Subject: Belt drive for the pipetting arm

Hello,

We build laboratory analysers and need a compact DC motor, with encoder and belt pulley, to move the pipetting arm. We expect to take 3,000 a year.

The arm hangs on a 2 mm pitch GT2 belt, 6 mm wide, with 10 N left in the slack strand. The drive must lift 3.8 kg at 156 mm/s, and give twice that pull for up to 3 s when starting. It must also creep smoothly at 1 mm/s. We need at least 1,000 encoder counts per mm of belt, an index, and no more than 0.15 mm of lost motion on reversal. If the arm is knocked, the belt can drive the unit backwards with 147 N.

Our bracket is a 2.5 mm plate with a 15 mm pilot hole and six flush M2 screws on a 19 mm circle. The pulley must pass through the hole, and the belt's centre runs 6 mm ahead of the mounting face. For the first 60 mm behind that face we have a 25 mm round clearance; further back, 50 by 35 mm, which needn't be centred on the shaft. Overall length may be 125 mm and mass 200 g, without the loose cable.

The controller supplies 24 V, limited to 0.5 A continuous and 1 A for 3 s, plus 5 V at 0.15 A. It reads each encoder channel as a differential pair. Everything goes through one ten-way cable, which must fit both our 2 x 5 header (2.54 mm grid) and our newer ten-way 1.27 mm staggered port. The controller limits travel and holds the arm; the arm may sink when power is cut.

The drive works in still air at up to 40 °C and must not shed dust over the samples. A dropped carton gives about 100 g of shock.

Regards,
Instrument engineering

# The design

**From the belt back to the motor**

3.8 kg on the belt is 37.3 N. What torque that means depends on the pulley, so I size that first. With 15 teeth of 2 mm pitch, one turn moves 30 mm of belt and the pitch radius is 4.77 mm. The rated torque is then 37.3 × 4.77 = 178 N·mm, the starting torque twice that, and the knock 147 × 4.77 = 700 N·mm. 156 mm/s is 312 rpm.

Twenty teeth would need 237 N·mm, a third more torque for the gears to carry, and the flanges would grow to about 14.8 mm, too tight for the 15 mm hole. Twelve teeth would save torque but need 390 rpm, and would leave only 0.8 mm of wall between a 4 mm bore and the tooth roots. Fifteen it is. Its 11.6 mm flanges pass the 15 mm hole.

Direct drive is out. A motor that fits the 25 mm tunnel gives perhaps 24 mN·m/A, so 178 N·mm would take over 7 A. At 0.5 A I have 12 mN·m, and with 80% efficiency I need a ratio of at least 178 / (12 × 0.8) = 18.5. I hold the motor to 6,000 rpm for the gears' sake, which caps the ratio at 6,000 / 312 = 19.2. The window is narrow.

**A ratio of 19.2 inside 22 mm**

One planetary stage can't do it: with a 44-tooth ring, the sun would have two or three teeth. Offset spur gears would put the whole knock on one tooth mesh and move the output off the axis. Two planetary stages with 13-tooth suns give (1 + 44/13)² = 19.2. Each has three 15-tooth planets of module 0.4. The ring has 44 teeth because 13 + 44 = 57 divides by three, so the planets stand evenly; 43 would not allow that. A 5.8 mm orbit suits planet and ring as they are, and a profile shift takes up the sun's extra 0.2 mm.

In a knock each output planet pushes its pin with 700 / (3 × 5.8) = 40 N. The pin is 2 mm thick and the load acts 1.85 mm from the carrier, so it bends at 40 × 1.85 / 0.785 = 94 MPa. That is light for hardened steel.

One stainless 420 housing, 28.9 mm long, carries the ring teeth for both stages. Its two end seats are 19.2 mm, wider than the 18.76 mm tooth roots, so a single broach runs straight through. Planets, sun and pinion are hobbed in 16MnCr5 and case-hardened. The carriers are turned C45 discs with reamed pin holes. The middle carrier has no bearing and centres itself in its meshes.

**The belt pulls sideways**

Both strands load the shaft: 147 + 2 × 10 = 167 N in a knock. The belt's centre lies 7.35 mm ahead of the front bearing's centre. If the two output bearings touched, 4 mm apart, the front one would take 167 × (1 + 7.35/4) = 474 N, and a 695 bearing is rated 430 N static. I put a 5.7 mm web between them. At 9.7 mm spacing the front one takes 294 N. The web also gives the three radial M2 screws something to bite into.

The output shaft is hardened 420 steel, 5 mm in the bearings and 4 mm under the pulley. At the pulley's shoulder it bends at 167 × 3.95 / 6.28 = 105 MPa. Even three times that in the sharp corner is far below the 1,300 MPa or so at which hardened 420 yields. Its stub is pressed into the carrier with 0.03 mm interference over 1.9 mm of real grip. The knock needs about 120 MPa of contact pressure there. Elastically the fit would give 724 MPa, so the C45 bore yields a little and holds roughly its yield stress, some 340 MPa.

**A motor that creeps**

At 1 mm/s the motor turns at 38 rpm. An iron-cored rotor would pull from slot to slot at that speed. I choose an ironless winding: a self-supporting copper cup, 18.4 by 16.4 mm, turning between a fixed magnet and a steel tube with 0.3 mm clear on each side. The magnet is AlNiCo 8. I estimate 24 mN·m/A with it; AlNiCo 5 would give about 18, and 12 mN·m would then take 0.67 A.

Voltage settles the winding. At 6,000 rpm it generates 0.024 × 628 = 15.1 V. Its 12 Ω rises to about 16 Ω hot, which adds 8 V at 0.5 A. That makes 23.1 of 24 V.

The arm starts and reverses all day at up to 1 A, so I use copper-graphite brushes on nine copper bars, not fine metal wipers. Their torsion springs stand beside them, since only 2 mm is left between a new brush and the chamber's wall.

The rotor runs in two 3 × 8 mm bearings, one in the aluminium core's front plate and one in a cup behind the magnet. A third, 2 × 6 mm, carries the encoder's end of the shaft. Three bearings on one shaft would fight, so the end cover that holds the third floats until its adhesive sets, and the shaft itself places it. This bearing's shields and the bonded cover also keep the brush dust in.

**Reading the belt**

A magnet and chip on the shaft's end would be shorter, but the motor's own magnet ends only 17 mm ahead of the motor's rear face, and such a sensor's error repeats every turn, just where I want smooth creep. I take an optical wheel of 500 lines: 500 × 4 × 19.2 / 30 = 1,280 counts per mm. The wheel is 25.4 mm wide, so the encoder is wider than the motor. The brief allows that behind the first 60 mm.

The wheel must run true in its fork. The encoder base is therefore centred on the tail bearing by a reamed bore, and the fork's two pegs stand in reamed holes of the same base. The wheel's hub stops on the bearing's inner ring, which sets its height.

**One cable**

A ten-way ribbon carries everything: motor on cores 1 and 4, 5 V and ground between them, then three signal pairs from a line driver on the board, as the fork alone gives only single signals. The driver is 1.2 mm high and lies in the 4.45 mm between board and code wheel. The ribbon plugs in through a window in the cover, so the harness is made and tested by itself. It passes through a 2 × 5 socket and ends in a staggered plug, which serves both ports. A heat-shrink sleeve ties it down.

**Making 3,000 a year**

Most round metal parts are turned, with related seats cut in one chucking where the shape allows it. The pulley is sawn from drawn toothed aluminium, which saves cutting teeth one piece at a time. Washers, pulley flanges and terminals are stamped. Brush holder, end cover, encoder base and encoder cover are full of guides, posts and bosses, so they are moulded. The commutator plate is moulded straight onto the shaft and bars. Magnet, winding, brushes, bearings, code wheel, fork, line driver and connectors are bought.

**Putting it together**

The stator comes first, then the finished rotor slides in from the rear and a pressed brass ring sets its end play. Brush gear and end cover close the motor, and it is run in. The gearhead is built on its front flange and turned into mesh with the pinion. Then follow encoder base, wheel, board, cover, ribbon and sleeve.

For service, three radial screws free the gearhead. The encoder opens only by cutting the sleeve. The brushes can't be replaced.

**Check against the brief**

- Lift 3.8 kg at 156 mm/s: to be tested. By calculation it just does, with only 0.9 V left for brushes and cable, and it rests on my estimates of torque constant and efficiency. The drop in brushes and cable must be worked out before release; if it is over 0.9 V, I must ask the buyer for more voltage or a lower speed.
- Double pull for 3 s: to be tested from rest, where I calculate 77 N against 75. Missed near full speed: with a hot winding it holds only to (24 − 16) / 0.024 = 333 rad/s, about half speed, before brushes and cable take their share. Full speed would need a winding of (24 − 15.1) / 1 = 8.9 Ω hot at the same torque constant, nearly twice the copper, and the gap beside the magnet has no room for it; so before release the buyer must answer: may the double pull fall off above 60 mm/s? There the motor generates 5.8 V, which leaves 2.2 V for brushes, cable and the winding's further heating.
- Smooth creep: to be tested.
- Counts: met, 1,280 per mm, with index.
- Lost motion: I estimate 1.2° at the output, which is 0.10 mm; to be tested.
- Knock of 147 N: met; the front bearing has 430 / 294 = 1.46 in hand, the least of the strength margins I have worked out. Each tooth mesh carries half a pin's load, 20 N, and bends its teeth at about 3 × 20 / (3.5 × 0.4) = 43 MPa. The pulley's seat needs about 31 MPa of pressure, and its 0.03 mm fit gives over 100.
- Bracket, pilot hole and belt line: met; six M2 threads on 19 mm, a 15 mm pilot 2.1 mm high for the 2.5 mm plate, and the belt's centre is 6.05 mm ahead of the face.
- Room: met. 22.1 mm over the label in the tunnel, 42.2 by 31.2 mm at the encoder, 110.3 mm long over the ribbon's loop.
- Mass: I estimate 175 g; to be weighed.
- Cable: met for both ports, but the 2 × 5 socket, the motor's small plug and the brushes are rated 1 A, exactly the peak.
- Supply: the controller's own limits hold the motor's current; the 5 V current is to be measured. There is no brake, as the arm may sink.
- 40 °C still air: at the 0.46 A I expect when lifting, I estimate 107 °C in the winding against its 125, and 94 °C on the case, which is too hot to touch; to be tested, together with the encoder's own temperature. A 3 s start adds about 12 °C to the winding, which leaves 6. These figures are for open air; what the close tunnel adds must be worked out before release too, and if it is over 6 °C, I must ask the buyer for more room or a lighter duty. Touch protection is missed: the analyser needs a fixed, vented guard (the model doesn't have it) that keeps fingers off the motor and opens only with a tool. The drive can't carry it, since the tunnel leaves (25 − 22.1) / 2 = 1.45 mm round the label, and a sleeve so close would hold the heat in. Before release the guard's place and vents are to be worked out with the buyer; even a vented guard may hold some heat in, so these temperatures are to be measured with it in place.
- Dust: shields and bonded joints only, no true seals; to be tested.
- Carton drop: the rotor weighs about 20 g, so 100 g of shock is 20 N on its retaining ring, which grips with about 0.1 × 100 MPa × 15 mm² = 150 N. The whole unit is to be tested.

Brush life is open too: each brush has 1.2 mm to wear, and only a running test will say how long that lasts.

design.py (build123d, millimetres) builds the pieces and their assembly, and ends with product, the parts list, where each made piece names the folder of its shop programs. Its other words: bodies: what moves as one, the first standing still; joins: how the copies of a body hold; joints: a tree, each at 0 in the pose drawn; couples: gears, screws, belts and cables; followers: pushed along until they touch; springs: their two ends; cables: drawn only; order: each copy with the way it comes from, and how far; show: about six seconds of the product at work; stands: false if it is held, hung or bolted down; mounted: what a wall, door or bench holds; planet: wheels on a carrier; part_of: the larger machine; in_place: wound, tied or threaded where it sits; carries: the load of its use; yearly: how many are made in a year; spec: the ratings, loads, sizes and flows of such a product; drives: what moves each axis; tools: tool points with their payload. Part 1 of 2:

FILE: design.py
"""22 mm coreless DC servo gearmotor: belt pulley, two-stage planetary gearhead, graphite-brush motor, optical encoder, ribbon harness.

Stations (names ending in _Z) run along the axis from the motor's front face toward the output.
Angles about the axis run from the encoder's nose (0) over the top (90).
"""

import math

from build123d import *


# ---------------------------------------------------------------- general
BODY_D = 22
EDGE = 0.2  # broken edge
LEAD_IN = 0.3  # chamfer on seats, spigots and shaft ends
PRESS, TIGHT = 0.02, 0.03  # interference of press fits: of pins, and of seats that carry the output's torque, a bearing or the rotor's end thrust
BEARING_FIT = 0.01  # interference of a ball bearing's seat, N7; the journals are h5, a light push fit
SLIP = 0.04  # play of machined spigots and bonded seats
RUN = 0.2  # axial play of running pieces
LOOSE = 0.2  # play of moulded fits
DRILL_POINT = 118

# M2 screws
M2, M2_CORE, M2_CLEAR, M2_PITCH = 2, 1.6, 2.2, 0.4
SUNK_HEAD_D, SUNK_RIM = 3.8, 0.15  # DIN 965 head
PAN_HEAD_D, PAN_HEAD_H = 4, 1.6  # ISO 7045 head
SCREW_LEN = 4

# ---------------------------------------------------------------- gearing: two stages of 57/13
MODULE, PRESSURE_ANGLE, BACKLASH = 0.4, 20, 0.025
SUN_TEETH, PLANET_TEETH, RING_TEETH = 13, 15, 44
SUN_SHIFT, PLANET_SHIFT = 0.35, 0.2  # the ring has the planets' shift
SUN_TIP_D, PLANET_TIP_D, RING_TIP_D = 6.25, 6.95, 17.2
PLANETS = 3
ORBIT_R = MODULE * (RING_TEETH - PLANET_TEETH) / 2
STAGE_RATIO = 1 + RING_TEETH / SUN_TEETH
PIN_D, PIN_LEN, PIN_SUNK = 2, 6, 0.3  # ISO 8734; pressed by a hollow punch that lands on the carrier and so sets their height
PIN_HOLE = PIN_D - PRESS  # reamed, for the m6 pin
CARRIER_D, CARRIER_T, CARRIER_BORE = 16.6, 2.7, 4
PLANET_W, PLANET_BORE = 3.5, 2.03  # reamed; hardening moves so small a bore by 0.002, a tenth of its least play
WASHER_D, WASHER_BORE, WASHER_T = 16.9, 7.2, 0.3  # centred by the ring's teeth, clear of the suns
STAGE_LEN = WASHER_T + RUN + PIN_LEN + PIN_SUNK
SUN_W = PLANET_W + 2 * RUN  # of sun and pinion
STUB_LEN = CARRIER_T - RUN  # of sun and output shaft, in their carriers
TOOTH_CHAMFER = 0.15

# ---------------------------------------------------------------- gearhead
GEARHEAD_LEN = 35
ADAPTER_BAND, FLANGE_BAND = 2.6, 3.5
RING_LEN = GEARHEAD_LEN - ADAPTER_BAND - FLANGE_BAND
SPIGOT_D = 19.2
ADAPTER_SPIGOT, FLANGE_SPIGOT = 4.7, 9.5
SPIGOT_ROOM = 0.2  # between a spigot's end and the ring's teeth
LAND_D, LAND_H = 16.6, 0.5  # holds the first washer inside the ring's teeth
ADAPTER_LEN = ADAPTER_BAND + ADAPTER_SPIGOT + LAND_H
ADAPTER_BORE, ADAPTER_FLOOR, HEAD_POCKET_D = 7, 0.9, 4.2
RADIAL_SCREWS = 3  # at each end
RADIAL_CLOCK, RADIAL_FROM_SEAM = 75, 2.3
RADIAL_SUNK = 0.1  # head below the housing
RADIAL_SINK_D = SUNK_HEAD_D + 2 * (SUNK_RIM + RADIAL_SUNK)
RADIAL_TAPPED, RADIAL_DRILLED = 3.4, 4  # in the adapter, from the spigot's surface; the flange's run through between its bearings
MARK_CLOCK, MARK_D, MARK_DEPTH, MARK_FROM_SEAM = 140, 0.8, 0.3, 1  # a dimple at each end of the ring housing, in line with the lock pin
FLUTE_D, FLUTE_DEPTH = 1.5, 0.1  # of the index line across the adapter's band, between dimple and pin
PILOT_D, PILOT_H = 15, 2.1  # output face of 22 mm gearheads
MOUNT_CIRCLE, MOUNT_HOLES, MOUNT_CLOCK = 19, 6, 45  # output face of 22 mm gearheads
MOUNT_TAPPED, MOUNT_DRILLED = 2.5, 3.1  # 3 deep would break through the band
FLANGE_LEN = FLANGE_SPIGOT + FLANGE_BAND + PILOT_H
FLANGE_Z = GEARHEAD_LEN - FLANGE_BAND - FLANGE_SPIGOT
OUT_BEARING = (5, 13, 4)  # 695ZZ, static rating 430 N: bore, outside, width
OUT_INNER_D = 7.6
WEB_T, WEB_BORE = 5.7, 11.4  # between the output bearings
FRONT_BEARING_Z = FLANGE_Z + OUT_BEARING[2] + WEB_T
OUT_SHIM, OUT_PLAY = (5, 7, 0.2), 0.1  # the shim is picked from 0.1, 0.2 and 0.3 to leave this end play
CLIP_T, CLIP_GROOVE_D, CLIP_GROOVE_W = 0.6, 4.8, 0.7  # DIN 471 5 x 0.6
CLIP_LUG, CLIP_BACK, CLIP_HOLE, CLIP_LUG_W, CLIP_GAP = 2.5, 1.1, 1, 1.7, 0.8
CLIP_Z = FRONT_BEARING_Z + OUT_BEARING[2] + OUT_SHIM[2] + OUT_PLAY
OUT_SHAFT_D, COLLAR_D, PULLEY_SEAT_D = OUT_BEARING[0], 6.8, 4
OUT_CARRIER_FACE_Z = ADAPTER_LEN + 2 * STAGE_LEN
COLLAR_T = FLANGE_Z - OUT_CARRIER_FACE_Z

# ---------------------------------------------------------------- pulley, for a GT2 belt 6 wide
PULLEY_TEETH, BELT_PITCH, BELT_CORD_UP, PULLEY_FACE = 15, 2, 0.254, 6.5
PULLEY_D = round(PULLEY_TEETH * BELT_PITCH / math.pi - 2 * BELT_CORD_UP, 2)
GROOVE_DEPTH, GROOVE_R, GROOVE_FLANK, TOOTH_TIP_R = 0.76, 0.62, 15, 0.15  # 2GT form, for the belt's round tooth of R 0.555
GUIDE_D, GUIDE_BORE, GUIDE_T = 11.6, 6.5, 0.4  # the two flanges
PULLEY_NECK_D, LIP_D, LIP_T = GUIDE_BORE - 0.1, 7, 0.3  # staked lip
SHOULDER_Z = GEARHEAD_LEN + PILOT_H  # of the shaft; the pulley is pressed against it
PULLEY_Z = SHOULDER_Z + GUIDE_T + LIP_T  # rear end of the teeth
OUT_SHAFT_END_Z = PULLEY_Z + PULLEY_FACE + GUIDE_T + LIP_T

# ---------------------------------------------------------------- motor
MOTOR_LEN = 47
TUBE_D, TUBE_LEN = 21.9, 42.5  # under 22 with its paint
TUBE_BORE, TUBE_SEAT_D = 19, 20.4
LOCK_PIN_D, LOCK_PIN_LEN, LOCK_PIN_SUNK = 1.2, 4, 0.1  # ISO 8750
LOCK_PIN_Z, LOCK_PIN_DRILLED, LOCK_PIN_CLEAR = -2.2, 4, 1.3  # the pin grips in the core and has play in the tube
POLE_PIN_R, POLE_PIN_CLOCK, POLE_PIN_OUT = 5.5, 90, 1  # a second such pin, in the magnet's slot, lays the poles in line with the brushes
KEY_W, KEY_LEN = 2, 1.5  # clocks the brush holder to the magnet
LUG_W, LUG_LEN, LUG_IN = 3, 1.2, 0.4  # two lugs of the tube's rim are staked into the brush holder
PLATE_T, MOTOR_PILOT_D, MOTOR_PILOT_H = 4, 10, 1  # front face of 22 mm motors
MOTOR_CIRCLE, MOTOR_HOLES = 17, 3  # front face of 22 mm motors
CORE_STEP_D, CORE_STEP_T, CORE_BORE = 14, 2, 3.5
MAGNET_D, MAGNET_BORE, MAGNET_LEN = 15.8, 6, 24
MAGNET_Z = -PLATE_T - CORE_STEP_T
MOTOR_BEARING = (3, 8, 3)  # MR83ZZ: bore, outside, width
MOTOR_INNER_D = 4.4
TAIL_BEARING, TAIL_INNER_D = (2, 6, 2.5), 2.9  # MR62ZZ: shuts the brush dust in and is the encoder's pilot
RELIEF_D, RELIEF_T = 6.5, 0.4  # clears the front bearing's inner ring
CUP_D, CUP_BORE, CUP_GRIP, STEM_END = 11, 5.5, 2.5, 2.2
CUP_LEN = CUP_GRIP + MOTOR_BEARING[2]
CUP_Z = MAGNET_Z - MAGNET_LEN
MOTOR_SHIM = (3, 4.4, 0.2)
RETAINER_D, RETAINER_W = 5, 2
END_PLAY = 0.1  # of the rotor, set with a feeler under the retaining ring
SHAFT_D, TAIL_D, TAIL_Z, TAIL_END_Z = 3, 2, -45, -57.6
KNURL_LEN, CENTRE_HOLE = 6, 1.2  # under the commutator; in the tail's end
FLAT_UP = 1.25  # the flat that drives the pinion, from the axis
PINION_Z = ADAPTER_LEN - RUN
SHAFT_END_Z = PINION_Z + SUN_W - RUN
WINDING_D, WINDING_BORE, WINDING_LEN, TAP_WIRE = 18.4, 16.4, 32, 0.4
WINDING_Z = MAGNET_Z - WINDING_LEN  # its rear end
POTTING_T = 0.7  # resin over the taps and the winding's rim

# commutator, rearward from its boss
BARS, COMMUTATOR_D, BAR_GAP, BAR_LEN = 9, 6.2, 0.4, 7.5
BAR_DRAWN_D, TRACK_LEN = 6.5, 5.1  # the bars are moulded in as drawn; the brushes' track is turned on the finished rotor
ROTOR_HUB_D = 5.8  # the plastic lies below the bars, so that the brushes touch copper only
BAR_SKIN, BAR_NECK, BAR_FOOT, BAR_FOOT_R = 0.4, 0.7, 0.9, 2.3  # dovetail that anchors a bar
ROTOR_BOSS_D, ROTOR_DISC_T, BAR_START = 5, 1.8, 1
GATE_FLAT = 0.6  # depth of two flats on the disc's rim: one keeps the gate's vestige off the winding, the other balances it
ROTOR_HUB_LEN = BAR_START + BAR_LEN
ROTOR_HUB_Z = CUP_Z - CUP_LEN - MOTOR_SHIM[2] - END_PLAY
ROTOR_DISC_END = ROTOR_HUB_Z - WINDING_Z

# brush holder, rearward from its front face
HOLDER_SPIGOT, HOLDER_LEN, HOLDER_FLOOR, HOLDER_BORE, HOLDER_HOLE = 3, 6, 1.1, 17.8, 7
HOLDER_Z = -TUBE_LEN + HOLDER_SPIGOT
HOLDER_FLOOR_R, HOLDER_BOSS_R, HOLDER_NOSE_R = 0.6, 0.8, 1  # round the chamber's floor, from the bosses to the wall, and outside on the spigot
DRAFT = 0.6
BRUSH_W, BRUSH_H, BRUSH_BACK, BRUSH_PLAY = 2, 2.8, 6.9, LOOSE / 2
BRUSH_WEAR, BRUSH_LIFT, BRAID_D = 1.2, 0.5, 0.4
RAIL_T, RAIL_H, RAIL_FROM, RAIL_TO = 1, 3, 3.6, BRUSH_BACK - BRUSH_WEAR + 0.2  # the spring's leg clears the rails behind a worn brush
SPRING_WIRE, SPRING_R, SPRING_TURNS, SPRING_PITCH, SPRING_PRELOAD = 0.3, 1.25, 4.25, 0.35, 45
POST_X, POST_D, POST_H = 4.3, 1.8, 4.6
POST_Y = BRUSH_BACK + SPRING_WIRE / 2 - SPRING_R
WORK_LEG, REST_LEG = 4.7, 3.5
PEG_D, PEG_H, PEG_BELOW_POST = 1.2, 2, 3.1
BOSS_D, BOSS_PILOT, BOSS_CIRCLE, BOSS_CLOCK = 4.4, 1.85, 12.7, -20
TAB_W, TAB_T, TAB_SPAN, TAB_LEN = 2.8, 0.4, 18.2, 10  # for 2.8 mm receptacles or solder
EAR_W, EAR_LEN, TAB_HOLE, TAB_HOLE_FROM_END, TAB_R, TAB_PLAY = 4.4, 1.2, 1, 1.3, 0.3, LOOSE / 2
COVER_T = MOTOR_LEN + HOLDER_Z - HOLDER_LEN
COVER_LIP, SEAT_BOSS_D, SEAT_FLOOR, SEAT_HOLE = 1, 7.6, 0.8, 5
TAPPING_D, TAPPING_LEN, TAPPING_CLEAR, TAPPING_HEAD_D, TAPPING_HEAD_H = 2.2, 8, 2.6, 4.2, 1.8

# label
LABEL_Z, LABEL_W, LABEL_T, LABEL_FROM, LABEL_ARC = -6, 11.6, 0.08, 3, 200

# ---------------------------------------------------------------- encoder, rearward from the motor's rear face
ENCODER_R, ENCODER_LEN = 15, 16.5
NOSE_X, NOSE_HALF, NOSE_R = 22.9, 11.5, 3  # under the wrap
BASE_T, SHELL_T, BASE_LIP_T, BASE_LIP_H, SHELL_PLAY = 1.5, 1.3, 1.1, 2.2, 0.12
COVER_UP = BASE_T + LOOSE  # the rim stays off the base, so that the screws clamp the board
SHELL_DRAFT, TIE_T = 1, 1
WINDOW_W, WINDOW_FROM, WINDOW_TO = 4.6, 8, 12.45  # for a tab and its lead
PILOT_UP = TAIL_BEARING[2] - COVER_T  # how far the tail bearing stands out of the motor
LOCATING = 0.02  # play of the reamed fits from the tail bearing to the base, and from the base to the fork's pegs
PILLAR_AT, PILLAR_D, PILLAR_PILOT = (13.6, 8.2), 4.2, 1.7
REST_AT, REST_D = (0, 5.2), 2
BOARD_UP, BOARD_T, BOARD_INSET, BOARD_SLOT, BOARD_BACK = 5, 1.2, 1.8, 4.2, -3
BOARD_TOP = BOARD_UP + BOARD_T
COVER_SCREW_LEN = 16
FORK_FROM, FORK_TO, FORK_W, FORK_H = 8, 15.6, 10.8, 8.5
FORK_GAP, FORK_GAP_UP, FORK_THROAT = 1.7, 4.2, 13.3
FORK_PINS, FORK_PIN_X, FORK_PIN_PITCH, FORK_PIN_D, FORK_PIN_HOLE = 5, 14.4, 2, 0.5, 0.8
FORK_PEG_AT, FORK_PEG_D, FORK_PEG_HOLE, FORK_POST_D = (10.4, 3.6), 2, 2.05, 4  # two pegs pass the board and stand in posts of the base
FORK_PIN_OUT, BOARD_LIFT = 0.8, 0.9  # pins and pegs below the board; it slides in so much higher, and drops into place
WHEEL_D, WHEEL_T, WHEEL_BORE, WHEEL_GAP = 25.4, 0.1, 4, 0.5  # the gap is to the detector, in the fork's rear jaw
WHEEL_LINES, TRACK_R, TRACK_W = 500, 11, 1.6
WHEEL_UP = BOARD_TOP + FORK_GAP_UP + FORK_GAP / 2 - WHEEL_GAP - WHEEL_T
HUB_D, HUB_BODY, HUB_SPIGOT, HUB_BORE = 7, 3.3, 0.5, TAIL_D + LOCATING
HUB_SLEEVE_D, HUB_LEN = 3.5, WHEEL_UP - PILOT_UP  # the sleeve stops on the tail bearing's inner ring and so sets the wheel's gap
SET_SCREW_D, SET_SCREW_CORE, SET_SCREW_LEN, SET_SCREW_KEY = 1.6, 1.25, 2.5, 0.7
LEAD_D, LEAD_R, LEAD_APART = 0.8, 11.8, 0.45  # motor leads
# the motor's leads end in a two-way plug of the 1 mm SH series, at the board's back edge
MOTOR_SOCKET_AT, MOTOR_SOCKET_SIZE = (-2.3, 7), (4.25, 4, 2.9)
MOTOR_PLUG_NOSE, MOTOR_PLUG_GRIP, MOTOR_PLUG_KEY, MOTOR_PLUG_PITCH = (3, 3, 2), (2, 4, 2.8), 0.5, 1
# the line driver, a TSSOP-16, lies on the board under the wheel, across from the motor socket
LINE_DRIVER_AT, LINE_DRIVER_SIZE = (4, -8.5), (5, 4.4, 1.2)
LINE_DRIVER_LEAD, LINE_DRIVER_PITCH = (0.25, 6.4, 0.15), 0.65  # a lead's length is over both sides
# the ribbon ends in a ten-way plug, which fills a window of the cover
HEADER_X, HEADER_SIZE, HEADER_ROWS, HEADER_HOLE, HEADER_PIN_OUT = 18.5, (5, 14.7, 4), 2.54, 0.8, 1.5
CONTACT_D, CONTACT_LEN, HEADER_KEY_D = 0.5, 2.8, 1

# heat-shrink wrap, inside: (station rearward, radius, nose, nose half width, nose corner)
WRAP_T = 0.55
WRAP_SKIN = (15.05, 24.2, 11.7, 4.2)  # where it lies on the cover and the ribbon
WRAP_SHOULDER = [(-9, 11.1, 16.7, 7.1, 1.2), (-7, 11.2, 16.9, 7.2, 1.2), (-5, 11.8, 18.8, 7.5, 1.4), (-3, 13.1, 22.5, 8.8, 2.4), (-1.2, 14.6, 24, 10.9, 3.7), (0, *WRAP_SKIN)]
WRAP_FLARE = [(12, *WRAP_SKIN), (15, 15.05, 24.9, 11.7, 4.2), (17, 15.05, 26, 11.7, 4.2)]
WRAP_NOTCH = [(4.4, -9.5), (1.9, -3), (-5.5, -3.4), (-7.2, -9.5)]  # round the splice: (toward the nose, station rearward)
SPLICE_D, SPLICE_LEN, SLEEVE_T, SLEEVE_LEN = 2, 9, 0.3, 7
SPLICE_Z, SPLICE_SLANT = -43.3, 17
AXIS_HEIGHT = WRAP_SKIN[0] + WRAP_T

# ---------------------------------------------------------------- harness
CORES, CORE_PITCH, CORE_D = 10, 1.27, 1  # each core by itself, without the web between them
RIBBON_ROW_X, RIBBON_BEND_R, RIBBON_LOOP_UP = 17.5, 3, 14.8
RIBBON_SLOT = (CORES * CORE_PITCH + 0.3, CORE_D + 0.1)
SOCKET_SIZE = (17.3, 6, 15)  # IDC socket 2 x 5 on the 2.54 grid, with strain relief
SOCKET_PITCH, SOCKET_HOLE, SOCKET_HOLE_DEPTH = 2.54, 1.1, 6
SOCKET_SLOTS = (9, 12.4)  # the ribbon leaves by the first and enters by the second
SOCKET_LATCH, SOCKET_LATCH_UP, SOCKET_KEY = (0.8, 2.2, 7.5), 8, (3.8, 0.7, 3.5)
PLUG_SIZE = (15, 3.8, 6.2)  # low IDC plug, 10 ways in two staggered rows
PLUG_RIB, PLUG_RIB_OUT, PLUG_WINDOW, PLUG_PEG = 1.1, 0.7, (1.1, 1.2, 1.4), (1.4, 2.6, 1.4)
SOCKET_AT, SOCKET_TURN = (-49, 6.5, 10.8), (-106, 51, -33)
PLUG_AT, PLUG_TURN = (-19, 38, 7.1), (-92, 22, -32)
RIBBON_NECK_X = 15.9  # where it leaves the wrap
# the loose folds: (middle of the ribbon, then bearing and rise of its width toward the first core)
FOLDS_TO_SOCKET = [((-15, -31, 16), 164, -72), ((-14, -25, 16), 170, -70), ((-13.5, -20, 16.5), 150, -76), ((-16, -16.5, 17), 121, -77), ((-20, -18, 17), 115, -74),
                   ((-22.5, -22, 16.5), 107, -73), ((-25, -26, 15.5), 103, -68), ((-28, -29.5, 14.5), 115, -58), ((-32, -32, 14.5), 128, -53), ((-36, -32, 16.5), 156, -48),
                   ((-40, -29, 20), -172, -34), ((-42.5, -23, 22), -162, -26), ((-44, -16, 20.5), -148, -36), ((-47, -9, 17), -126, -28), ((-51, -4.5, 13.5), -117, -10),
                   ((-55.5, -2, 11), -116, 0), ((-58, -0.5, 7.5), -114, 2), ((-56.5, -0.5, 4), -106, 8), ((-52, 0, 4), -84, 24), ((-47.5, 2.5, 5), -65, 36), ((-43, 6, 6), -48, 42)]
FOLDS_TO_PLUG = [((-43, 16.5, 13), -43, 45), ((-39, 19.5, 11.5), -41, 45), ((-34.5, 21, 9.5), -43, 47), ((-29, 24, 8), -43, 48), ((-23.5, 29.5, 7.5), -33, 41)]

LOW = (Align.CENTER, Align.CENTER, Align.MIN)
HIGH = (Align.CENTER, Align.CENTER, Align.MAX)


# ================================================================ sketches and features that pieces share
def polar(radius, degrees):
    return radius * math.cos(math.radians(degrees)), radius * math.sin(math.radians(degrees))


def half_section(*corners):
    """The section of a turned piece from its corners, each (diameter, z) or (diameter, z, chamfer)."""
    with BuildSketch() as section:
        Polygon(*[(c[0] / 2, c[1]) for c in corners], align=None)
        for d, z, *broken in corners:
            if broken:
                chamfer(section.vertices().sort_by_distance((d / 2, z, 0))[0], broken[0])
    return Plane.XZ * section.sketch


def tube_section(bore, outside, length, edge=EDGE):
    return half_section((bore, 0, edge), (outside, 0, edge), (outside, length, edge), (bore, length, edge))


def flank(teeth, shift, thinned, inner_d, outer_d, steps=3):
    """One involute flank of a tooth that points along x: (radius, degrees) from inner_d to outer_d."""
    angle = math.radians(PRESSURE_ANGLE)
    base = MODULE * teeth / 2 * math.cos(angle)
    half = (math.pi / 2 + 2 * shift * math.tan(angle) - thinned / MODULE) / teeth + math.tan(angle) - angle
    first, last = (math.sqrt(max((d / 2 / base) ** 2 - 1, 0)) for d in (inner_d, outer_d))
    rolls = [first + (last - first) * k / (steps - 1) for k in range(steps)]
    return [(base * math.hypot(1, t), math.degrees(half - t + math.atan(t))) for t in rolls]


def root_d(teeth, shift):
    return MODULE * (teeth - 2.5 + 2 * shift)


RING_ROOT_D = MODULE * (RING_TEETH + 2.5 + 2 * PLANET_SHIFT)


def tooth_outline(teeth, shift, thinned, inner_d, outer_d):
    """Involute teeth between two circles, the first along x."""
    side = flank(teeth, shift, thinned, inner_d, outer_d)
    (foot_r, foot), (tip_r, tip), pitch = side[0], side[-1], 360 / teeth
    with BuildSketch() as outline:
        with BuildLine():
            for at in (k * pitch for k in range(teeth)):
                for hand in (-1, 1):
                    ThreePointArc(*[polar(r, at + hand * a) for r, a in side])
                    if foot_r > inner_d / 2 + 0.01:
                        Line(polar(inner_d / 2, at + hand * foot), polar(foot_r, at + hand * foot))
                CenterArc((0, 0), tip_r, at - tip, 2 * tip)
                CenterArc((0, 0), inner_d / 2, at + foot, pitch - 2 * foot)
        make_face()
    return outline.sketch


def radial_planes(z, diameter, clock, count=1):
    """Planes that touch a cylinder and look outward."""
    turns = [clock + k * 360 / count for k in range(count)]
    return [Plane((*polar(diameter / 2, a), z), x_dir=(0, 0, 1), z_dir=(*polar(1, a), 0)) for a in turns]


def blind_hole(d, depth, core=None, drilled=None, point=DRILL_POINT):
    """A hole down from z = 0; if it is tapped, its core runs on to the drilled depth."""
    core, drilled = core or d, drilled or depth
    tip = drilled + core / 2 / math.tan(math.radians(point / 2))
    steps = [(d, -depth), (core, -depth)] if core < d else []
    with BuildPart(mode=Mode.PRIVATE) as hole:
        revolve(half_section((0, 0), (d, 0), *steps, (core, -drilled), (0, -tip)), Axis.Z)
    return hole.part


def encoder_outline(inset=0.0, radius=ENCODER_R, nose=NOSE_X, half=NOSE_HALF, corner=NOSE_R):
    """A circle and a square nose with round corners, joined by tangents."""
    centre = Vector(nose - corner, half - corner)
    lean = math.degrees(math.atan2(centre.Y, centre.X) + math.acos((radius - corner) / centre.length))
    radius, corner = radius - inset, corner - inset
    with BuildSketch() as outline:
        with BuildLine():
            back = CenterArc((0, 0), radius, lean, 360 - 2 * lean)
            lower = CenterArc((centre.X, -centre.Y), corner, -lean, lean)
            upper = CenterArc(centre, corner, 0, lean)
            Line(back @ 1, lower @ 0)
            Line(lower @ 1, upper @ 0)
            Line(upper @ 1, back @ 0)
        make_face()
    return outline.sketch


def both_sides(x, y):
    return [(x, y), (x, -y)]


def cross_recess(width, depth):
    """The cross for the driver, down from z = 0."""
    with BuildPart(mode=Mode.PRIVATE) as recess:
        for side in (Plane.XZ, Plane.YZ):
            with BuildSketch(side):
                Polygon((-width / 2, 0), (-width / 5, -depth), (width / 5, -depth), (width / 2, 0), align=None)
            extrude(amount=width / 8, both=True)
        Cone(width / 6, width / 3, depth, align=HIGH)
    return recess.part


# ================================================================ gearhead
def make_ring_housing():
    rear, front = ADAPTER_SPIGOT + SPIGOT_ROOM, RING_LEN - FLANGE_SPIGOT - SPIGOT_ROOM
    with BuildPart() as ring:
        revolve(half_section((SPIGOT_D, 0, LEAD_IN), (BODY_D, 0, EDGE / 2), (BODY_D, RING_LEN, EDGE / 2), (SPIGOT_D, RING_LEN, LEAD_IN),
                             (SPIGOT_D, front), (RING_TIP_D, front, LEAD_IN), (RING_TIP_D, rear, LEAD_IN), (SPIGOT_D, rear)), Axis.Z)
        extrude(tooth_outline(RING_TEETH, PLANET_SHIFT, -BACKLASH, RING_TIP_D - EDGE, RING_ROOT_D), RING_LEN, dir=(0, 0, 1), mode=Mode.SUBTRACT)
        for z in (RADIAL_FROM_SEAM, RING_LEN - RADIAL_FROM_SEAM):
            with Locations(*radial_planes(z, BODY_D, RADIAL_CLOCK, RADIAL_SCREWS)):
                CounterSinkHole(M2_CLEAR / 2, RADIAL_SINK_D / 2, depth=BODY_D - SPIGOT_D, counter_sink_angle=90)
        for z in (MARK_FROM_SEAM, RING_LEN - MARK_FROM_SEAM):
            with Locations(*radial_planes(z, BODY_D, MARK_CLOCK)):
                add(blind_hole(MARK_D, MARK_DEPTH), mode=Mode.SUBTRACT)
    return ring.part


def make_front_flange():
    face, spigot = FLANGE_SPIGOT + FLANGE_BAND, SPIGOT_D - SLIP
    seat_d, width = OUT_BEARING[1] - BEARING_FIT, OUT_BEARING[2]
    with BuildPart() as flange:
        revolve(half_section((seat_d, 0, LEAD_IN), (spigot, 0, LEAD_IN), (spigot, FLANGE_SPIGOT), (BODY_D, FLANGE_SPIGOT, EDGE / 2), (BODY_D, face, EDGE),
                             (PILOT_D, face), (PILOT_D, FLANGE_LEN, LEAD_IN), (seat_d, FLANGE_LEN, LEAD_IN),
                             (seat_d, width + WEB_T), (WEB_BORE, width + WEB_T), (WEB_BORE, width), (seat_d, width)), Axis.Z)
        with Locations((0, 0, face)), PolarLocations(MOUNT_CIRCLE / 2, MOUNT_HOLES, MOUNT_CLOCK):
            add(blind_hole(M2, MOUNT_TAPPED, M2_CORE, MOUNT_DRILLED, point=180), mode=Mode.SUBTRACT)
        with Locations(*radial_planes(FLANGE_SPIGOT - RADIAL_FROM_SEAM, spigot, RADIAL_CLOCK, RADIAL_SCREWS)):
            Hole(M2 / 2, depth=(spigot - WEB_BORE) / 2 + M2_PITCH)
    return flange.part


def make_motor_adapter():
    spigot, recess = SPIGOT_D - SLIP, MOTOR_PILOT_H + EDGE
    with BuildPart() as adapter:
        revolve(half_section((MOTOR_PILOT_D, 0, LEAD_IN), (BODY_D, 0, EDGE / 2), (BODY_D, ADAPTER_BAND, EDGE / 2), (spigot, ADAPTER_BAND),
                             (spigot, ADAPTER_LEN - LAND_H, LEAD_IN), (LAND_D, ADAPTER_LEN - LAND_H), (LAND_D, ADAPTER_LEN, EDGE),
                             (ADAPTER_BORE, ADAPTER_LEN, LEAD_IN), (ADAPTER_BORE, recess), (MOTOR_PILOT_D, recess)), Axis.Z)
        with Locations((0, 0, ADAPTER_LEN)), PolarLocations(MOTOR_CIRCLE / 2, MOTOR_HOLES):
            CounterBoreHole(M2_CLEAR / 2, HEAD_POCKET_D / 2, ADAPTER_LEN - ADAPTER_FLOOR)
        with Locations(*radial_planes(ADAPTER_BAND + RADIAL_FROM_SEAM, spigot, RADIAL_CLOCK, RADIAL_SCREWS)):
            add(blind_hole(M2, RADIAL_TAPPED, M2_CORE, RADIAL_DRILLED), mode=Mode.SUBTRACT)
        with Locations(polar((BODY_D + FLUTE_D) / 2 - FLUTE_DEPTH, MARK_CLOCK)):
            Hole(FLUTE_D / 2)
    return adapter.part


def make_planet_carrier():
    with BuildPart() as carrier:
        revolve(tube_section(CARRIER_BORE, CARRIER_D, CARRIER_T, LEAD_IN), Axis.Z)
        with PolarLocations(ORBIT_R, PLANETS):
            Hole(PIN_HOLE / 2)
    return carrier.part


def make_planet():
    with BuildPart() as planet:
        revolve(tube_section(PLANET_BORE, PLANET_TIP_D, PLANET_W, TOOTH_CHAMFER), Axis.Z)
        extrude(tooth_outline(PLANET_TEETH, PLANET_SHIFT, BACKLASH, root_d(PLANET_TEETH, PLANET_SHIFT), PLANET_TIP_D + SLIP), PLANET_W, dir=(0, 0, 1), mode=Mode.INTERSECT)
    return planet.part


def pinion_bore():
    """The motor shaft's section at its flat, with room for the adhesive."""
    with BuildSketch() as bore:
        Circle((SHAFT_D + SLIP) / 2)
        with Locations((FLAT_UP + SLIP / 2, 0)):
            Rectangle(SHAFT_D, SHAFT_D, align=(Align.MIN, Align.CENTER), mode=Mode.SUBTRACT)
    return bore.sketch


def make_pinion():
    pilot, mouth = 2 * FLAT_UP, SHAFT_D / 2 + EDGE - FLAT_UP
    with BuildPart() as pinion:
        revolve(half_section((pilot, 0, mouth), (SUN_TIP_D, 0, TOOTH_CHAMFER), (SUN_TIP_D, SUN_W, TOOTH_CHAMFER), (pilot, SUN_W, mouth)), Axis.Z)
        extrude(tooth_outline(SUN_TEETH, SUN_SHIFT, BACKLASH, root_d(SUN_TEETH, SUN_SHIFT), SUN_TIP_D + SLIP), SUN_W, dir=(0, 0, 1), mode=Mode.INTERSECT)
        extrude(pinion_bore(), SUN_W, dir=(0, 0, 1), mode=Mode.SUBTRACT)
    return pinion.part


def make_sun_gear():
    stub = CARRIER_BORE + TIGHT
    with BuildPart() as sun:
        revolve(half_section((0, -STUB_LEN), (stub, -STUB_LEN, LEAD_IN), (stub, 0), (SUN_TIP_D, 0, TOOTH_CHAMFER), (SUN_TIP_D, SUN_W, TOOTH_CHAMFER), (0, SUN_W)), Axis.Z)
        extrude(tooth_outline(SUN_TEETH, SUN_SHIFT, BACKLASH, root_d(SUN_TEETH, SUN_SHIFT), SUN_TIP_D + SLIP), SUN_W, both=True, mode=Mode.INTERSECT)
    return sun.part


def make_output_shaft():
    stub = CARRIER_BORE + TIGHT
    end, shoulder, groove = (z - OUT_CARRIER_FACE_Z for z in (OUT_SHAFT_END_Z, SHOULDER_Z, CLIP_Z))
    with BuildPart() as shaft:
        revolve(half_section((0, -STUB_LEN), (stub, -STUB_LEN, LEAD_IN), (stub, 0), (COLLAR_D, 0), (COLLAR_D, COLLAR_T), (OUT_SHAFT_D, COLLAR_T),
                             (OUT_SHAFT_D, shoulder, EDGE / 2), (PULLEY_SEAT_D, shoulder), (PULLEY_SEAT_D, end, LEAD_IN), (0, end)), Axis.Z)
        with BuildSketch(Plane.XY.offset(groove + CLIP_T)):
            Circle(COLLAR_D / 2)
            Circle(CLIP_GROOVE_D / 2, mode=Mode.SUBTRACT)
        extrude(amount=-CLIP_GROOVE_W, mode=Mode.SUBTRACT)
    return shaft.part


def flat_ring(bore, outside, thickness):
    with BuildPart() as ring:
        with BuildSketch():
            Circle(outside / 2)
            Circle(bore / 2, mode=Mode.SUBTRACT)
        extrude(amount=thickness)
    return ring.part


def make_thrust_washer():
    return flat_ring(WASHER_BORE, WASHER_D, WASHER_T)


def make_pulley_flange():
    return flat_ring(GUIDE_BORE, GUIDE_D, GUIDE_T)


def pulley_section():
    """Drawn pulley stock: round floors, leaning flanks and round tips."""
    with BuildSketch() as groove:
        with BuildLine():
            floor = CenterArc((GROOVE_R - GROOVE_DEPTH, 0), GROOVE_R, 90 + GROOVE_FLANK, 180 - 2 * GROOVE_FLANK)
            Polyline(floor @ 0, floor @ 0 - floor % 0 * GROOVE_R, floor @ 1 + floor % 1 * GROOVE_R, floor @ 1)
        make_face()
    with BuildSketch() as section:
        Circle(PULLEY_D / 2)
        with PolarLocations(PULLEY_D / 2, PULLEY_TEETH):
            add(groove.sketch, mode=Mode.SUBTRACT)
        fillet(section.vertices().filter_by(lambda v: math.hypot(v.X, v.Y) > PULLEY_D / 2 - TOOTH_TIP_R), TOOTH_TIP_R)
    return section.sketch


def make_pulley(staked=True):
    """Before staking, each neck runs on straight by the volume of its lip."""
    bore = PULLEY_SEAT_D - TIGHT
    lip_d = LIP_D if staked else PULLEY_NECK_D
    lip_t = LIP_T * (LIP_D**2 - bore**2) / (lip_d**2 - bore**2)
    with BuildPart() as pulley:
        extrude(pulley_section(), PULLEY_FACE, dir=(0, 0, 1))
        for end in (Plane.XY.offset(PULLEY_FACE), Plane.YX):
            with BuildSketch(end):
                Circle(PULLEY_NECK_D / 2)
            extrude(amount=GUIDE_T)
            with BuildSketch(end.offset(GUIDE_T)):
                Circle(lip_d / 2)
            extrude(amount=lip_t)
        Hole(bore / 2)
        mouths = pulley.edges().filter_by(GeomType.CIRCLE).filter_by(lambda e: abs(e.radius - bore / 2) < 1e-3)
        chamfer(mouths, EDGE)
    return pulley.part


# ================================================================ motor
def make_motor_tube(staked=True):
    rear = -TUBE_LEN
    with BuildPart() as tube:
        revolve(half_section((TUBE_SEAT_D, 0, LEAD_IN), (TUBE_D, 0, EDGE / 2), (TUBE_D, rear, EDGE / 2), (TUBE_SEAT_D, rear, LEAD_IN),
                             (TUBE_SEAT_D, rear + HOLDER_SPIGOT + EDGE), (TUBE_BORE, rear + HOLDER_SPIGOT + EDGE), (TUBE_BORE, -PLATE_T), (TUBE_SEAT_D, -PLATE_T)), Axis.Z)
        with Locations(*radial_planes(LOCK_PIN_Z, TUBE_D, MARK_CLOCK)):
            Hole(LOCK_PIN_CLEAR / 2, depth=TUBE_D - TUBE_SEAT_D)
        with Locations((TUBE_D / 2, 0, rear)):
            Box(TUBE_D - TUBE_BORE, KEY_W, KEY_LEN + EDGE, align=LOW, mode=Mode.SUBTRACT)
        if staked:
            for outside, mode in ((TUBE_SEAT_D, Mode.ADD), (TUBE_D, Mode.SUBTRACT)):
                with BuildSketch(Plane.XY.offset(rear)):
                    Circle(outside / 2 + LEAD_IN)
                    Circle(outside / 2 - LUG_IN, mode=Mode.SUBTRACT)
                    Rectangle(2 * TUBE_D, LUG_W, rotation=-BOSS_CLOCK, mode=Mode.INTERSECT)
                extrude(amount=LUG_LEN, mode=mode)
    return tube.part


POLE_PIN_PLANE = Plane((*polar(POLE_PIN_R, POLE_PIN_CLOCK), MAGNET_Z), z_dir=(0, 0, -1))


def make_motor_core():
    plate_d, stem_d, end_d, pilot_d = TUBE_SEAT_D - SLIP, MAGNET_BORE - SLIP, CUP_BORE + TIGHT, MOTOR_PILOT_D - SLIP
    seat_d, width = MOTOR_BEARING[1] - BEARING_FIT, MOTOR_BEARING[2]
    floor, end = MOTOR_PILOT_H - width, CUP_Z - STEM_END
    with BuildPart() as core:
        revolve(half_section((seat_d, MOTOR_PILOT_H, EDGE), (pilot_d, MOTOR_PILOT_H, EDGE), (pilot_d, 0), (plate_d, 0, EDGE), (plate_d, -PLATE_T, LEAD_IN),
                             (CORE_STEP_D, -PLATE_T), (CORE_STEP_D, MAGNET_Z), (stem_d, MAGNET_Z), (stem_d, CUP_Z + EDGE), (end_d, CUP_Z + EDGE), (end_d, end, LEAD_IN),
                             (CORE_BORE, end), (CORE_BORE, floor - RELIEF_T), (RELIEF_D, floor - RELIEF_T), (RELIEF_D, floor), (seat_d, floor)), Axis.Z)
        with PolarLocations(MOTOR_CIRCLE / 2, MOTOR_HOLES):
            Hole(M2 / 2)
        with Locations(*radial_planes(LOCK_PIN_Z, plate_d, MARK_CLOCK)):
            add(blind_hole(LOCK_PIN_D, LOCK_PIN_DRILLED), mode=Mode.SUBTRACT)
        with Locations(POLE_PIN_PLANE):
            add(blind_hole(LOCK_PIN_D, LOCK_PIN_LEN - POLE_PIN_OUT), mode=Mode.SUBTRACT)
    return core.part


def make_bearing_cup():
    seat_d = MOTOR_BEARING[1] - BEARING_FIT
    with BuildPart() as cup:
        revolve(half_section((CUP_BORE, 0, LEAD_IN), (CUP_D, 0, EDGE), (CUP_D, CUP_LEN, LEAD_IN), (seat_d, CUP_LEN, LEAD_IN), (seat_d, CUP_GRIP), (CUP_BORE, CUP_GRIP)), Axis.Z)
    return cup.part


def make_motor_shaft():
    with BuildPart() as shaft:  # the knurl is left at the shaft's diameter
        revolve(half_section((0, SHAFT_END_Z), (SHAFT_D, SHAFT_END_Z, LEAD_IN), (SHAFT_D, TAIL_Z, EDGE), (TAIL_D, TAIL_Z), (TAIL_D, TAIL_END_Z, LEAD_IN),
                             (CENTRE_HOLE, TAIL_END_Z), (0, TAIL_END_Z + CENTRE_HOLE / 2)), Axis.Z)
        with Locations((FLAT_UP, 0, PINION_Z)):
            Box(SHAFT_D, SHAFT_D, SUN_W, align=(Align.MIN, Align.CENTER, Align.MIN), mode=Mode.SUBTRACT)
    return shaft.part


def make_retaining_ring():
    with BuildPart() as ring:
        revolve(tube_section(SHAFT_D - TIGHT, RETAINER_D, RETAINER_W), Axis.Z)
    return ring.part


def bar_section():
    """A commutator bar as drawn, on the x axis: outer face, flanks, and a dovetail toward the shaft."""
    outer, inner = BAR_DRAWN_D / 2, COMMUTATOR_D / 2 - BAR_SKIN
    face, heel = (polar(r, 180 / BARS - math.degrees(math.asin(BAR_GAP / 2 / r))) for r in (outer, inner))
    side = [face, heel, (heel[0], BAR_NECK / 2), (BAR_FOOT_R, BAR_FOOT / 2)]
    with BuildSketch() as section:
        with BuildLine():
            Polyline(*side, *[(x, -y) for x, y in reversed(side)])
            ThreePointArc((face[0], -face[1]), (outer, 0), face)
        make_face()
    return section.sketch


def make_commutator_bar(turned=True):
    with BuildPart() as bar:
        extrude(bar_section(), BAR_LEN, dir=(0, 0, 1))
        if turned:
            with BuildSketch(Plane.XY.offset(BAR_LEN)):
                Circle(BAR_DRAWN_D)
                Circle(COMMUTATOR_D / 2, mode=Mode.SUBTRACT)
            extrude(amount=-TRACK_LEN, mode=Mode.SUBTRACT)
    return bar.part


def make_commutator_plate(rooms=True):
    """Moulded round the bars and on the shaft's knurl; without their rooms, it is the mould's hollow."""
    disc_d, disc_start = WINDING_BORE - LOOSE, ROTOR_DISC_END - ROTOR_DISC_T
    with BuildPart() as plate:
        revolve(half_section((0, 0), (ROTOR_BOSS_D, 0), (ROTOR_BOSS_D, disc_start), (disc_d, disc_start), (disc_d, ROTOR_DISC_END, LEAD_IN),
                             (ROTOR_HUB_D, ROTOR_DISC_END), (ROTOR_HUB_D, ROTOR_HUB_LEN), (0, ROTOR_HUB_LEN)), Axis.Z)
        Box(disc_d - 2 * GATE_FLAT, WINDING_BORE, ROTOR_HUB_LEN, align=LOW, mode=Mode.INTERSECT)
        if rooms:
            Hole(SHAFT_D / 2)
            with Locations((0, 0, BAR_START)), PolarLocations(0, BARS):
                add(make_commutator_bar(turned=False), mode=Mode.SUBTRACT)
    return plate.part


def taps():
    with BuildSketch() as wires:
        with PolarLocations(0, BARS):
            Rectangle((WINDING_D + WINDING_BORE) / 4 + EDGE, TAP_WIRE, align=(Align.MIN, Align.CENTER))
        Circle(BAR_DRAWN_D / 2, mode=Mode.SUBTRACT)
    return wires.sketch


def make_winding():
    """Self-supporting cup; a tap runs from its rear rim to each commutator bar."""
    with BuildPart() as winding:
        revolve(tube_section(WINDING_BORE, WINDING_D, WINDING_LEN, EDGE), Axis.Z)
        extrude(Plane.XY.offset(WINDING_LEN) * taps(), TAP_WIRE, dir=(0, 0, 1))
    return winding.part


def make_potting():
    outside = WINDING_D - 2 * EDGE
    with BuildPart() as potting:
        revolve(half_section((BAR_DRAWN_D, 0), (outside, 0), (outside, POTTING_T, EDGE), (BAR_DRAWN_D, POTTING_T)), Axis.Z)
        extrude(taps(), TAP_WIRE, dir=(0, 0, 1), mode=Mode.SUBTRACT)
    return potting.part


def make_magnet():
    """The slot across its front face lies along the axis to which the alloy is oriented."""
    with BuildPart() as magnet:
        revolve(tube_section(MAGNET_BORE, MAGNET_D, MAGNET_LEN, LEAD_IN), Axis.Z)
        Box(MAGNET_D + EDGE, LOCK_PIN_CLEAR, POLE_PIN_OUT + EDGE, rotation=(0, 0, -POLE_PIN_CLOCK), align=LOW, mode=Mode.SUBTRACT)
    return magnet.part


BRUSH_SIDES = (0, 180)
TAB_INNER, TAB_OUTER = (TAB_SPAN - TAB_T) / 2, (TAB_SPAN + TAB_T) / 2
PEG_AT = (POST_X + SPRING_R - (SPRING_WIRE + PEG_D) / 2, POST_Y - PEG_BELOW_POST)
SPRING_UP = HOLDER_FLOOR + SPRING_WIRE / 2


def boss_outline(grown=0.0):
    """The two screw bosses of the brush holder, each tied to the wall."""
    with BuildSketch() as bosses:
        with PolarLocations(BOSS_CIRCLE / 2, 2, BOSS_CLOCK):
            Circle(BOSS_D / 2 + grown)
            Rectangle((HOLDER_BORE - BOSS_CIRCLE) / 2 + 2 * EDGE + grown, BOSS_D + 2 * grown, align=(Align.MIN, Align.CENTER))
    return bosses.sketch


def chamber_outline(off_wall=0.0, off_bosses=0.0):
    """The brush holder's chamber, with the bosses blended into its wall."""
    radius = HOLDER_BORE / 2 - off_wall
    with BuildSketch() as chamber:
        with Locations(Rot(0, 0, BOSS_CLOCK)):
            Circle(radius)
        add(boss_outline(off_bosses), mode=Mode.SUBTRACT)
        fillet(chamber.vertices().filter_by(lambda v: math.hypot(v.X, v.Y) > radius - EDGE), HOLDER_BOSS_R)
    return chamber.sketch


def lug_pockets():
    """Behind each boss, open to the rear: the tube's lugs bear on their floors."""
    with BuildSketch() as pockets:
        with PolarLocations(TUBE_SEAT_D / 2 - LUG_IN - EDGE, 2, BOSS_CLOCK):
            Rectangle(LUG_W, LUG_W + LOOSE, align=(Align.MIN, Align.CENTER))
        Circle(TUBE_SEAT_D / 2 - LUG_IN, mode=Mode.SUBTRACT)
    return pockets.sketch


def make_brush_holder():
    spigot, depth = TUBE_SEAT_D - LOOSE / 2, HOLDER_LEN - HOLDER_FLOOR
    floor, rim = Plane.XY.offset(HOLDER_FLOOR), Plane.XY.offset(HOLDER_LEN)
    with BuildPart() as holder:
        revolve(half_section((HOLDER_HOLE, 0), (spigot, 0), (spigot, HOLDER_SPIGOT), (TUBE_D, HOLDER_SPIGOT), (TUBE_D, HOLDER_LEN), (HOLDER_HOLE, HOLDER_LEN)), Axis.Z)
        fillet(holder.faces().sort_by(Axis.Z)[0].outer_wire().edges(), HOLDER_NOSE_R)
        with BuildSketch(Plane.XY.offset(HOLDER_SPIGOT)):  # key
            Rectangle(TUBE_D / 2, KEY_W - LOOSE, align=(Align.MIN, Align.CENTER))
            Circle(TUBE_D / 2, mode=Mode.INTERSECT)
            Circle(HOLDER_BORE / 2, mode=Mode.SUBTRACT)
        extrude(amount=-KEY_LEN)
        extrude(floor * chamber_outline(), depth, taper=-DRAFT, mode=Mode.SUBTRACT)
        fillet(holder.faces().filter_by(Plane.XY).sort_by_distance(floor.origin)[0].outer_wire().edges(), HOLDER_FLOOR_R)
        with BuildSketch(floor):  # a groove for each tab
            Rectangle(TAB_W + 2 * TAB_PLAY, 2 * TAB_OUTER + TAB_PLAY)
        extrude(amount=depth, taper=-DRAFT, mode=Mode.SUBTRACT)
        with BuildSketch(rim):  # seats of the tabs' ears
            Rectangle(EAR_W + 2 * TAB_PLAY, 2 * (TAB_OUTER + TAB_PLAY) + SLIP)
        extrude(amount=-EAR_LEN - TAB_PLAY, mode=Mode.SUBTRACT)
        extrude(Plane.XY.offset(HOLDER_SPIGOT - LUG_LEN) * lug_pockets(), HOLDER_LEN, taper=-DRAFT, mode=Mode.SUBTRACT)
        with BuildSketch(floor):  # brush guides
            with GridLocations(BRUSH_W + 2 * BRUSH_PLAY + RAIL_T, RAIL_FROM + RAIL_TO, 2, 2):
                Rectangle(RAIL_T, RAIL_TO - RAIL_FROM)
        extrude(amount=RAIL_H)
        for hand in (1, -1):
            with BuildSketch(floor), Locations((hand * POST_X, hand * POST_Y)):  # spring post
                Circle(POST_D / 2)
            extrude(amount=POST_H, taper=DRAFT)
            with BuildSketch(floor), Locations((hand * PEG_AT[0], hand * PEG_AT[1])):  # stop for the spring's resting leg
                Circle(PEG_D / 2)
            extrude(amount=PEG_H)
        with PolarLocations(BOSS_CIRCLE / 2, 2, BOSS_CLOCK):
            Hole(BOSS_PILOT / 2)
    return holder.part


def make_end_cover():
    with BuildPart() as cover:
        Cylinder(TUBE_D / 2, COVER_T, align=LOW)
        Cylinder(SEAT_BOSS_D / 2, SEAT_FLOOR, align=HIGH)
        with BuildSketch():  # lip, which floats in the holder until the adhesive sets
            add(chamber_outline(LOOSE / 4, EDGE))
            Circle(HOLDER_BORE / 2 - COVER_LIP, mode=Mode.SUBTRACT)
            Rectangle(2 * (POST_X + LOOSE) + POST_D, TUBE_D, mode=Mode.SUBTRACT)
        extrude(amount=-COVER_LIP)
        with BuildSketch():  # pads that close the brush guides and back the tabs
            with GridLocations(1, RAIL_FROM + TAB_INNER - TAB_PLAY, 1, 2):
                Rectangle(BRUSH_W - LOOSE, TAB_INNER - TAB_PLAY - RAIL_FROM)
        extrude(amount=-(HOLDER_LEN - HOLDER_FLOOR - BRUSH_H - 2 * BRUSH_PLAY))
        with BuildSketch():  # notches for the tabs
            Rectangle(TAB_W + 2 * TAB_PLAY, 2 * TUBE_D)
            Rectangle(TUBE_D, 2 * (TAB_INNER - TAB_PLAY), mode=Mode.SUBTRACT)
        extrude(amount=COVER_T, mode=Mode.SUBTRACT)
        with Locations((0, 0, COVER_T)):  # seat of the tail bearing
            CounterBoreHole(SEAT_HOLE / 2, (TAIL_BEARING[1] + SLIP) / 2, COVER_T)
        chamfer(cover.edges().filter_by(GeomType.CIRCLE).group_by(Axis.Z)[-1].sort_by(SortBy.RADIUS)[0], LEAD_IN)
        with PolarLocations(BOSS_CIRCLE / 2, 2, BOSS_CLOCK):
            Hole(TAPPING_CLEAR / 2)
    return cover.part


def terminal_corners():
    """The tab's outline, standing on y = 0, with two ears that the end cover traps."""
    ear = HOLDER_LEN - HOLDER_FLOOR - EAR_LEN
    side = [(TAB_W / 2, 0), (TAB_W / 2, ear), (EAR_W / 2, ear), (EAR_W / 2, ear + EAR_LEN), (TAB_W / 2, ear + EAR_LEN), (TAB_W / 2, TAB_LEN)]
    return side + [(-x, y) for x, y in reversed(side)]


def make_terminal():
    with BuildPart() as terminal:
        with BuildSketch() as flat:
            Polygon(*terminal_corners(), align=None)
            fillet(flat.vertices().filter_by(lambda v: abs(v.X) > TAB_W / 2 + EDGE or v.Y < EDGE or v.Y > TAB_LEN - EDGE), TAB_R)
            with Locations((0, TAB_LEN - TAB_HOLE_FROM_END)):
                Circle(TAB_HOLE / 2, mode=Mode.SUBTRACT)
        extrude(amount=TAB_T)
    return terminal.part


def make_brush():
    with BuildPart() as brush:
        with BuildSketch():
            Rectangle(BRUSH_W, BRUSH_BACK, align=(Align.CENTER, Align.MIN))
            Circle(COMMUTATOR_D / 2, mode=Mode.SUBTRACT)
        extrude(amount=BRUSH_H)
    return brush.part


def make_brush_spring():
    rise = SPRING_TURNS * SPRING_PITCH
    with BuildPart() as spring:
        with BuildLine() as wire:
            Line((SPRING_R, -REST_LEG, 0), (SPRING_R, 0, 0))
            Helix(SPRING_PITCH, rise, SPRING_R)
            Line((0, SPRING_R, rise), (-WORK_LEG, SPRING_R, rise))
        with BuildSketch(Plane(wire.line @ 0, z_dir=wire.line % 0)):
            Circle(SPRING_WIRE / 2)
        sweep(path=wire.line, transition=Transition.TRANSFORMED)
    return spring.part


def make_label():
    inner = TUBE_D / 2 + PRESS
    with BuildPart() as label:
        revolve(half_section((2 * inner, 0), (2 * (inner + LABEL_T), 0), (2 * (inner + LABEL_T), -LABEL_W), (2 * inner, -LABEL_W)), Axis.Z, LABEL_ARC)
        fillet(label.edges().filter_by(lambda e: e.length < 2 * LABEL_T), 1)
    return label.part


# ================================================================ encoder
def pillar_ties(width, inset):
    """A web from each pillar out into the wall beside it."""
    with BuildSketch() as ties:
        for hand in (1, -1):
            with Locations((PILLAR_AT[0], hand * (PILLAR_AT[1] + PILLAR_D / 2))):
                Rectangle(width, PILLAR_D)
        add(encoder_outline(inset), mode=Mode.INTERSECT)
    return ties.sketch

def make_encoder_base(stock=0.0):
    """stock: what the mould leaves to be reamed in the pilot bore and the holes for the pegs."""
    top, lip = Plane.XY.offset(BASE_T), SHELL_T + SHELL_PLAY
    with BuildPart() as base:
        extrude(encoder_outline(), BASE_T, dir=(0, 0, 1))
        with BuildSketch(top):  # lip that locates the cover
            add(encoder_outline(lip))
            add(encoder_outline(lip + BASE_LIP_T), mode=Mode.SUBTRACT)
        extrude(amount=BASE_LIP_H, taper=SHELL_DRAFT)
        chamfer(base.faces().sort_by(Axis.Z)[-1].outer_wire().edges(), LEAD_IN)
        with BuildSketch(top):  # the board lies on two pillars, two posts and two rests
            with Locations(*both_sides(*PILLAR_AT)):
                Circle(PILLAR_D / 2)
            with Locations(*both_sides(*FORK_PEG_AT)):
                Circle(FORK_POST_D / 2)
            with Locations(*both_sides(*REST_AT)):
                Circle(REST_D / 2)
        extrude(amount=BOARD_UP - BASE_T, taper=SHELL_DRAFT)
        with BuildSketch(top):  # each pillar is joined to the lip
            add(pillar_ties(PILLAR_D - TIE_T, lip + BASE_LIP_T / 2))
        extrude(amount=BASE_LIP_H - LEAD_IN)
        with BuildSketch(), GridLocations(1, WINDOW_FROM + WINDOW_TO, 1, 2):
            RectangleRounded(WINDOW_W, WINDOW_TO - WINDOW_FROM, WINDOW_W / 3)
        extrude(amount=BASE_T, taper=-SHELL_DRAFT, mode=Mode.SUBTRACT)
        Hole((TAIL_BEARING[1] + LOCATING - stock) / 2)
        with Locations(*both_sides(*FORK_PEG_AT)):
            Hole((FORK_PEG_D + LOCATING - stock) / 2)
        with PolarLocations(BOSS_CIRCLE / 2, 2, BOSS_CLOCK):
            Hole(TAPPING_CLEAR / 2)
        with BuildSketch(), Locations(*both_sides(*PILLAR_AT)):  # pilots of the cover screws
            Circle(PILLAR_PILOT / 2)
        extrude(amount=BOARD_UP, taper=-DRAFT, mode=Mode.SUBTRACT)
    return base.part


def make_encoder_cover():
    height, board = ENCODER_LEN - COVER_UP, Plane.XY.offset(BOARD_TOP - COVER_UP)
    boss_len = ENCODER_LEN - SHELL_T - BOARD_TOP
    with BuildPart() as cover:
        extrude(encoder_outline(), height, dir=(0, 0, 1), taper=SHELL_DRAFT)
        fillet(cover.edges().group_by(Axis.Z)[-1], SHELL_T * 2 / 3)
        extrude(encoder_outline(SHELL_T), height - SHELL_T, dir=(0, 0, 1), taper=SHELL_DRAFT, mode=Mode.SUBTRACT)
        fillet(cover.edges().filter_by_position(Axis.Z, height - SHELL_T - EDGE, height - SHELL_T + EDGE), SHELL_T / 3)
        with BuildSketch(board), Locations(*both_sides(*PILLAR_AT)):  # bosses that clamp the board
            Circle(PILLAR_D / 2)
        extrude(amount=boss_len, taper=-SHELL_DRAFT)
        with BuildSketch(board):
            add(pillar_ties(TIE_T, SHELL_T * 2 / 3))
        extrude(amount=boss_len, taper=-SHELL_DRAFT)
        with BuildSketch(Plane.XY.offset(height)), Locations(*both_sides(*PILLAR_AT)):
            Circle(M2_CLEAR / 2)
        extrude(amount=-boss_len - SHELL_T, taper=-SHELL_DRAFT, mode=Mode.SUBTRACT)
        with BuildSketch(Plane.XY.offset(height - SHELL_T)), Locations((HEADER_X, 0)):  # window for the ribbon's plug
            Rectangle(PLUG_SIZE[1] + LOOSE, PLUG_SIZE[0] + LOOSE)
        extrude(amount=SHELL_T, taper=-SHELL_DRAFT, mode=Mode.SUBTRACT)
        with Locations((0, 0, height)), Locations(*both_sides(*PILLAR_AT)):
            CounterSinkHole(M2_CLEAR / 2, SUNK_HEAD_D / 2 + SUNK_RIM, SHELL_T, counter_sink_angle=90)
    return cover.part


def core_offsets():
    return [(k - (CORES - 1) / 2) * CORE_PITCH for k in range(CORES)]


def fork_pin_offsets():
    return [(k - (FORK_PINS - 1) / 2) * FORK_PIN_PITCH for k in range(FORK_PINS)]


def contacts():
    """The ten contacts at the board, from the dark first core on, in two staggered rows."""
    return [(HEADER_X - (-1) ** k * HEADER_ROWS / 2, y) for k, y in enumerate(reversed(core_offsets()))]


HEADER_KEY_AT = (HEADER_X + HEADER_ROWS / 2, CORES * CORE_PITCH / 2)  # polarising pin, beside the first contact


def board_outline():
    """The slot lets the board slide in from the nose, past the hub's sleeve, with its fork over the wheel."""
    with BuildSketch() as outline:
        add(encoder_outline(BOARD_INSET))
        Circle(BOARD_SLOT / 2, mode=Mode.SUBTRACT)
        Rectangle(ENCODER_R, BOARD_SLOT, align=(Align.MAX, Align.CENTER), mode=Mode.SUBTRACT)
        with Locations((BOARD_BACK, 0)):
            Rectangle(ENCODER_R, 2 * ENCODER_R, align=(Align.MAX, Align.CENTER), mode=Mode.SUBTRACT)
    return outline.sketch


def make_encoder_board():
    with BuildPart() as board:
        extrude(board_outline(), BOARD_T, dir=(0, 0, 1))
        with Locations(*both_sides(*PILLAR_AT)):
            Hole(M2_CLEAR / 2)
        with Locations(*both_sides(*FORK_PEG_AT)):
            Hole(FORK_PEG_HOLE / 2)
        with Locations(*[(FORK_PIN_X, y) for y in fork_pin_offsets()]):
            Hole(FORK_PIN_HOLE / 2)
        with Locations(*contacts()):
            Hole(HEADER_HOLE / 2)
    return board.part


def make_encoder_fork():
    with BuildPart() as fork:
        with BuildSketch(Plane.XZ) as side:
            with Locations((FORK_FROM, 0)):
                Rectangle(FORK_TO - FORK_FROM, FORK_H, align=(Align.MIN, Align.MIN))
            chamfer(side.vertices().group_by(Axis.Y)[-1], 1)
            with Locations((0, FORK_GAP_UP)):
                Rectangle(2 * FORK_THROAT, FORK_GAP, mode=Mode.SUBTRACT)
        extrude(amount=FORK_W / 2, both=True)
        with BuildSketch():
            with Locations(*[(FORK_PIN_X, y) for y in fork_pin_offsets()]):
                Circle(FORK_PIN_D / 2)
            with Locations(*both_sides(*FORK_PEG_AT)):
                Circle(FORK_PEG_D / 2)
        extrude(amount=-BOARD_T - FORK_PIN_OUT)
        chamfer(fork.edges().group_by(Axis.Z)[0].group_by(SortBy.LENGTH)[-1], EDGE)
    return fork.part


def make_line_driver():
    with BuildPart() as driver:
        Box(*LINE_DRIVER_SIZE, align=LOW)
        with GridLocations(LINE_DRIVER_PITCH, 1, 8, 1):
            Box(*LINE_DRIVER_LEAD, align=LOW)
    return driver.part
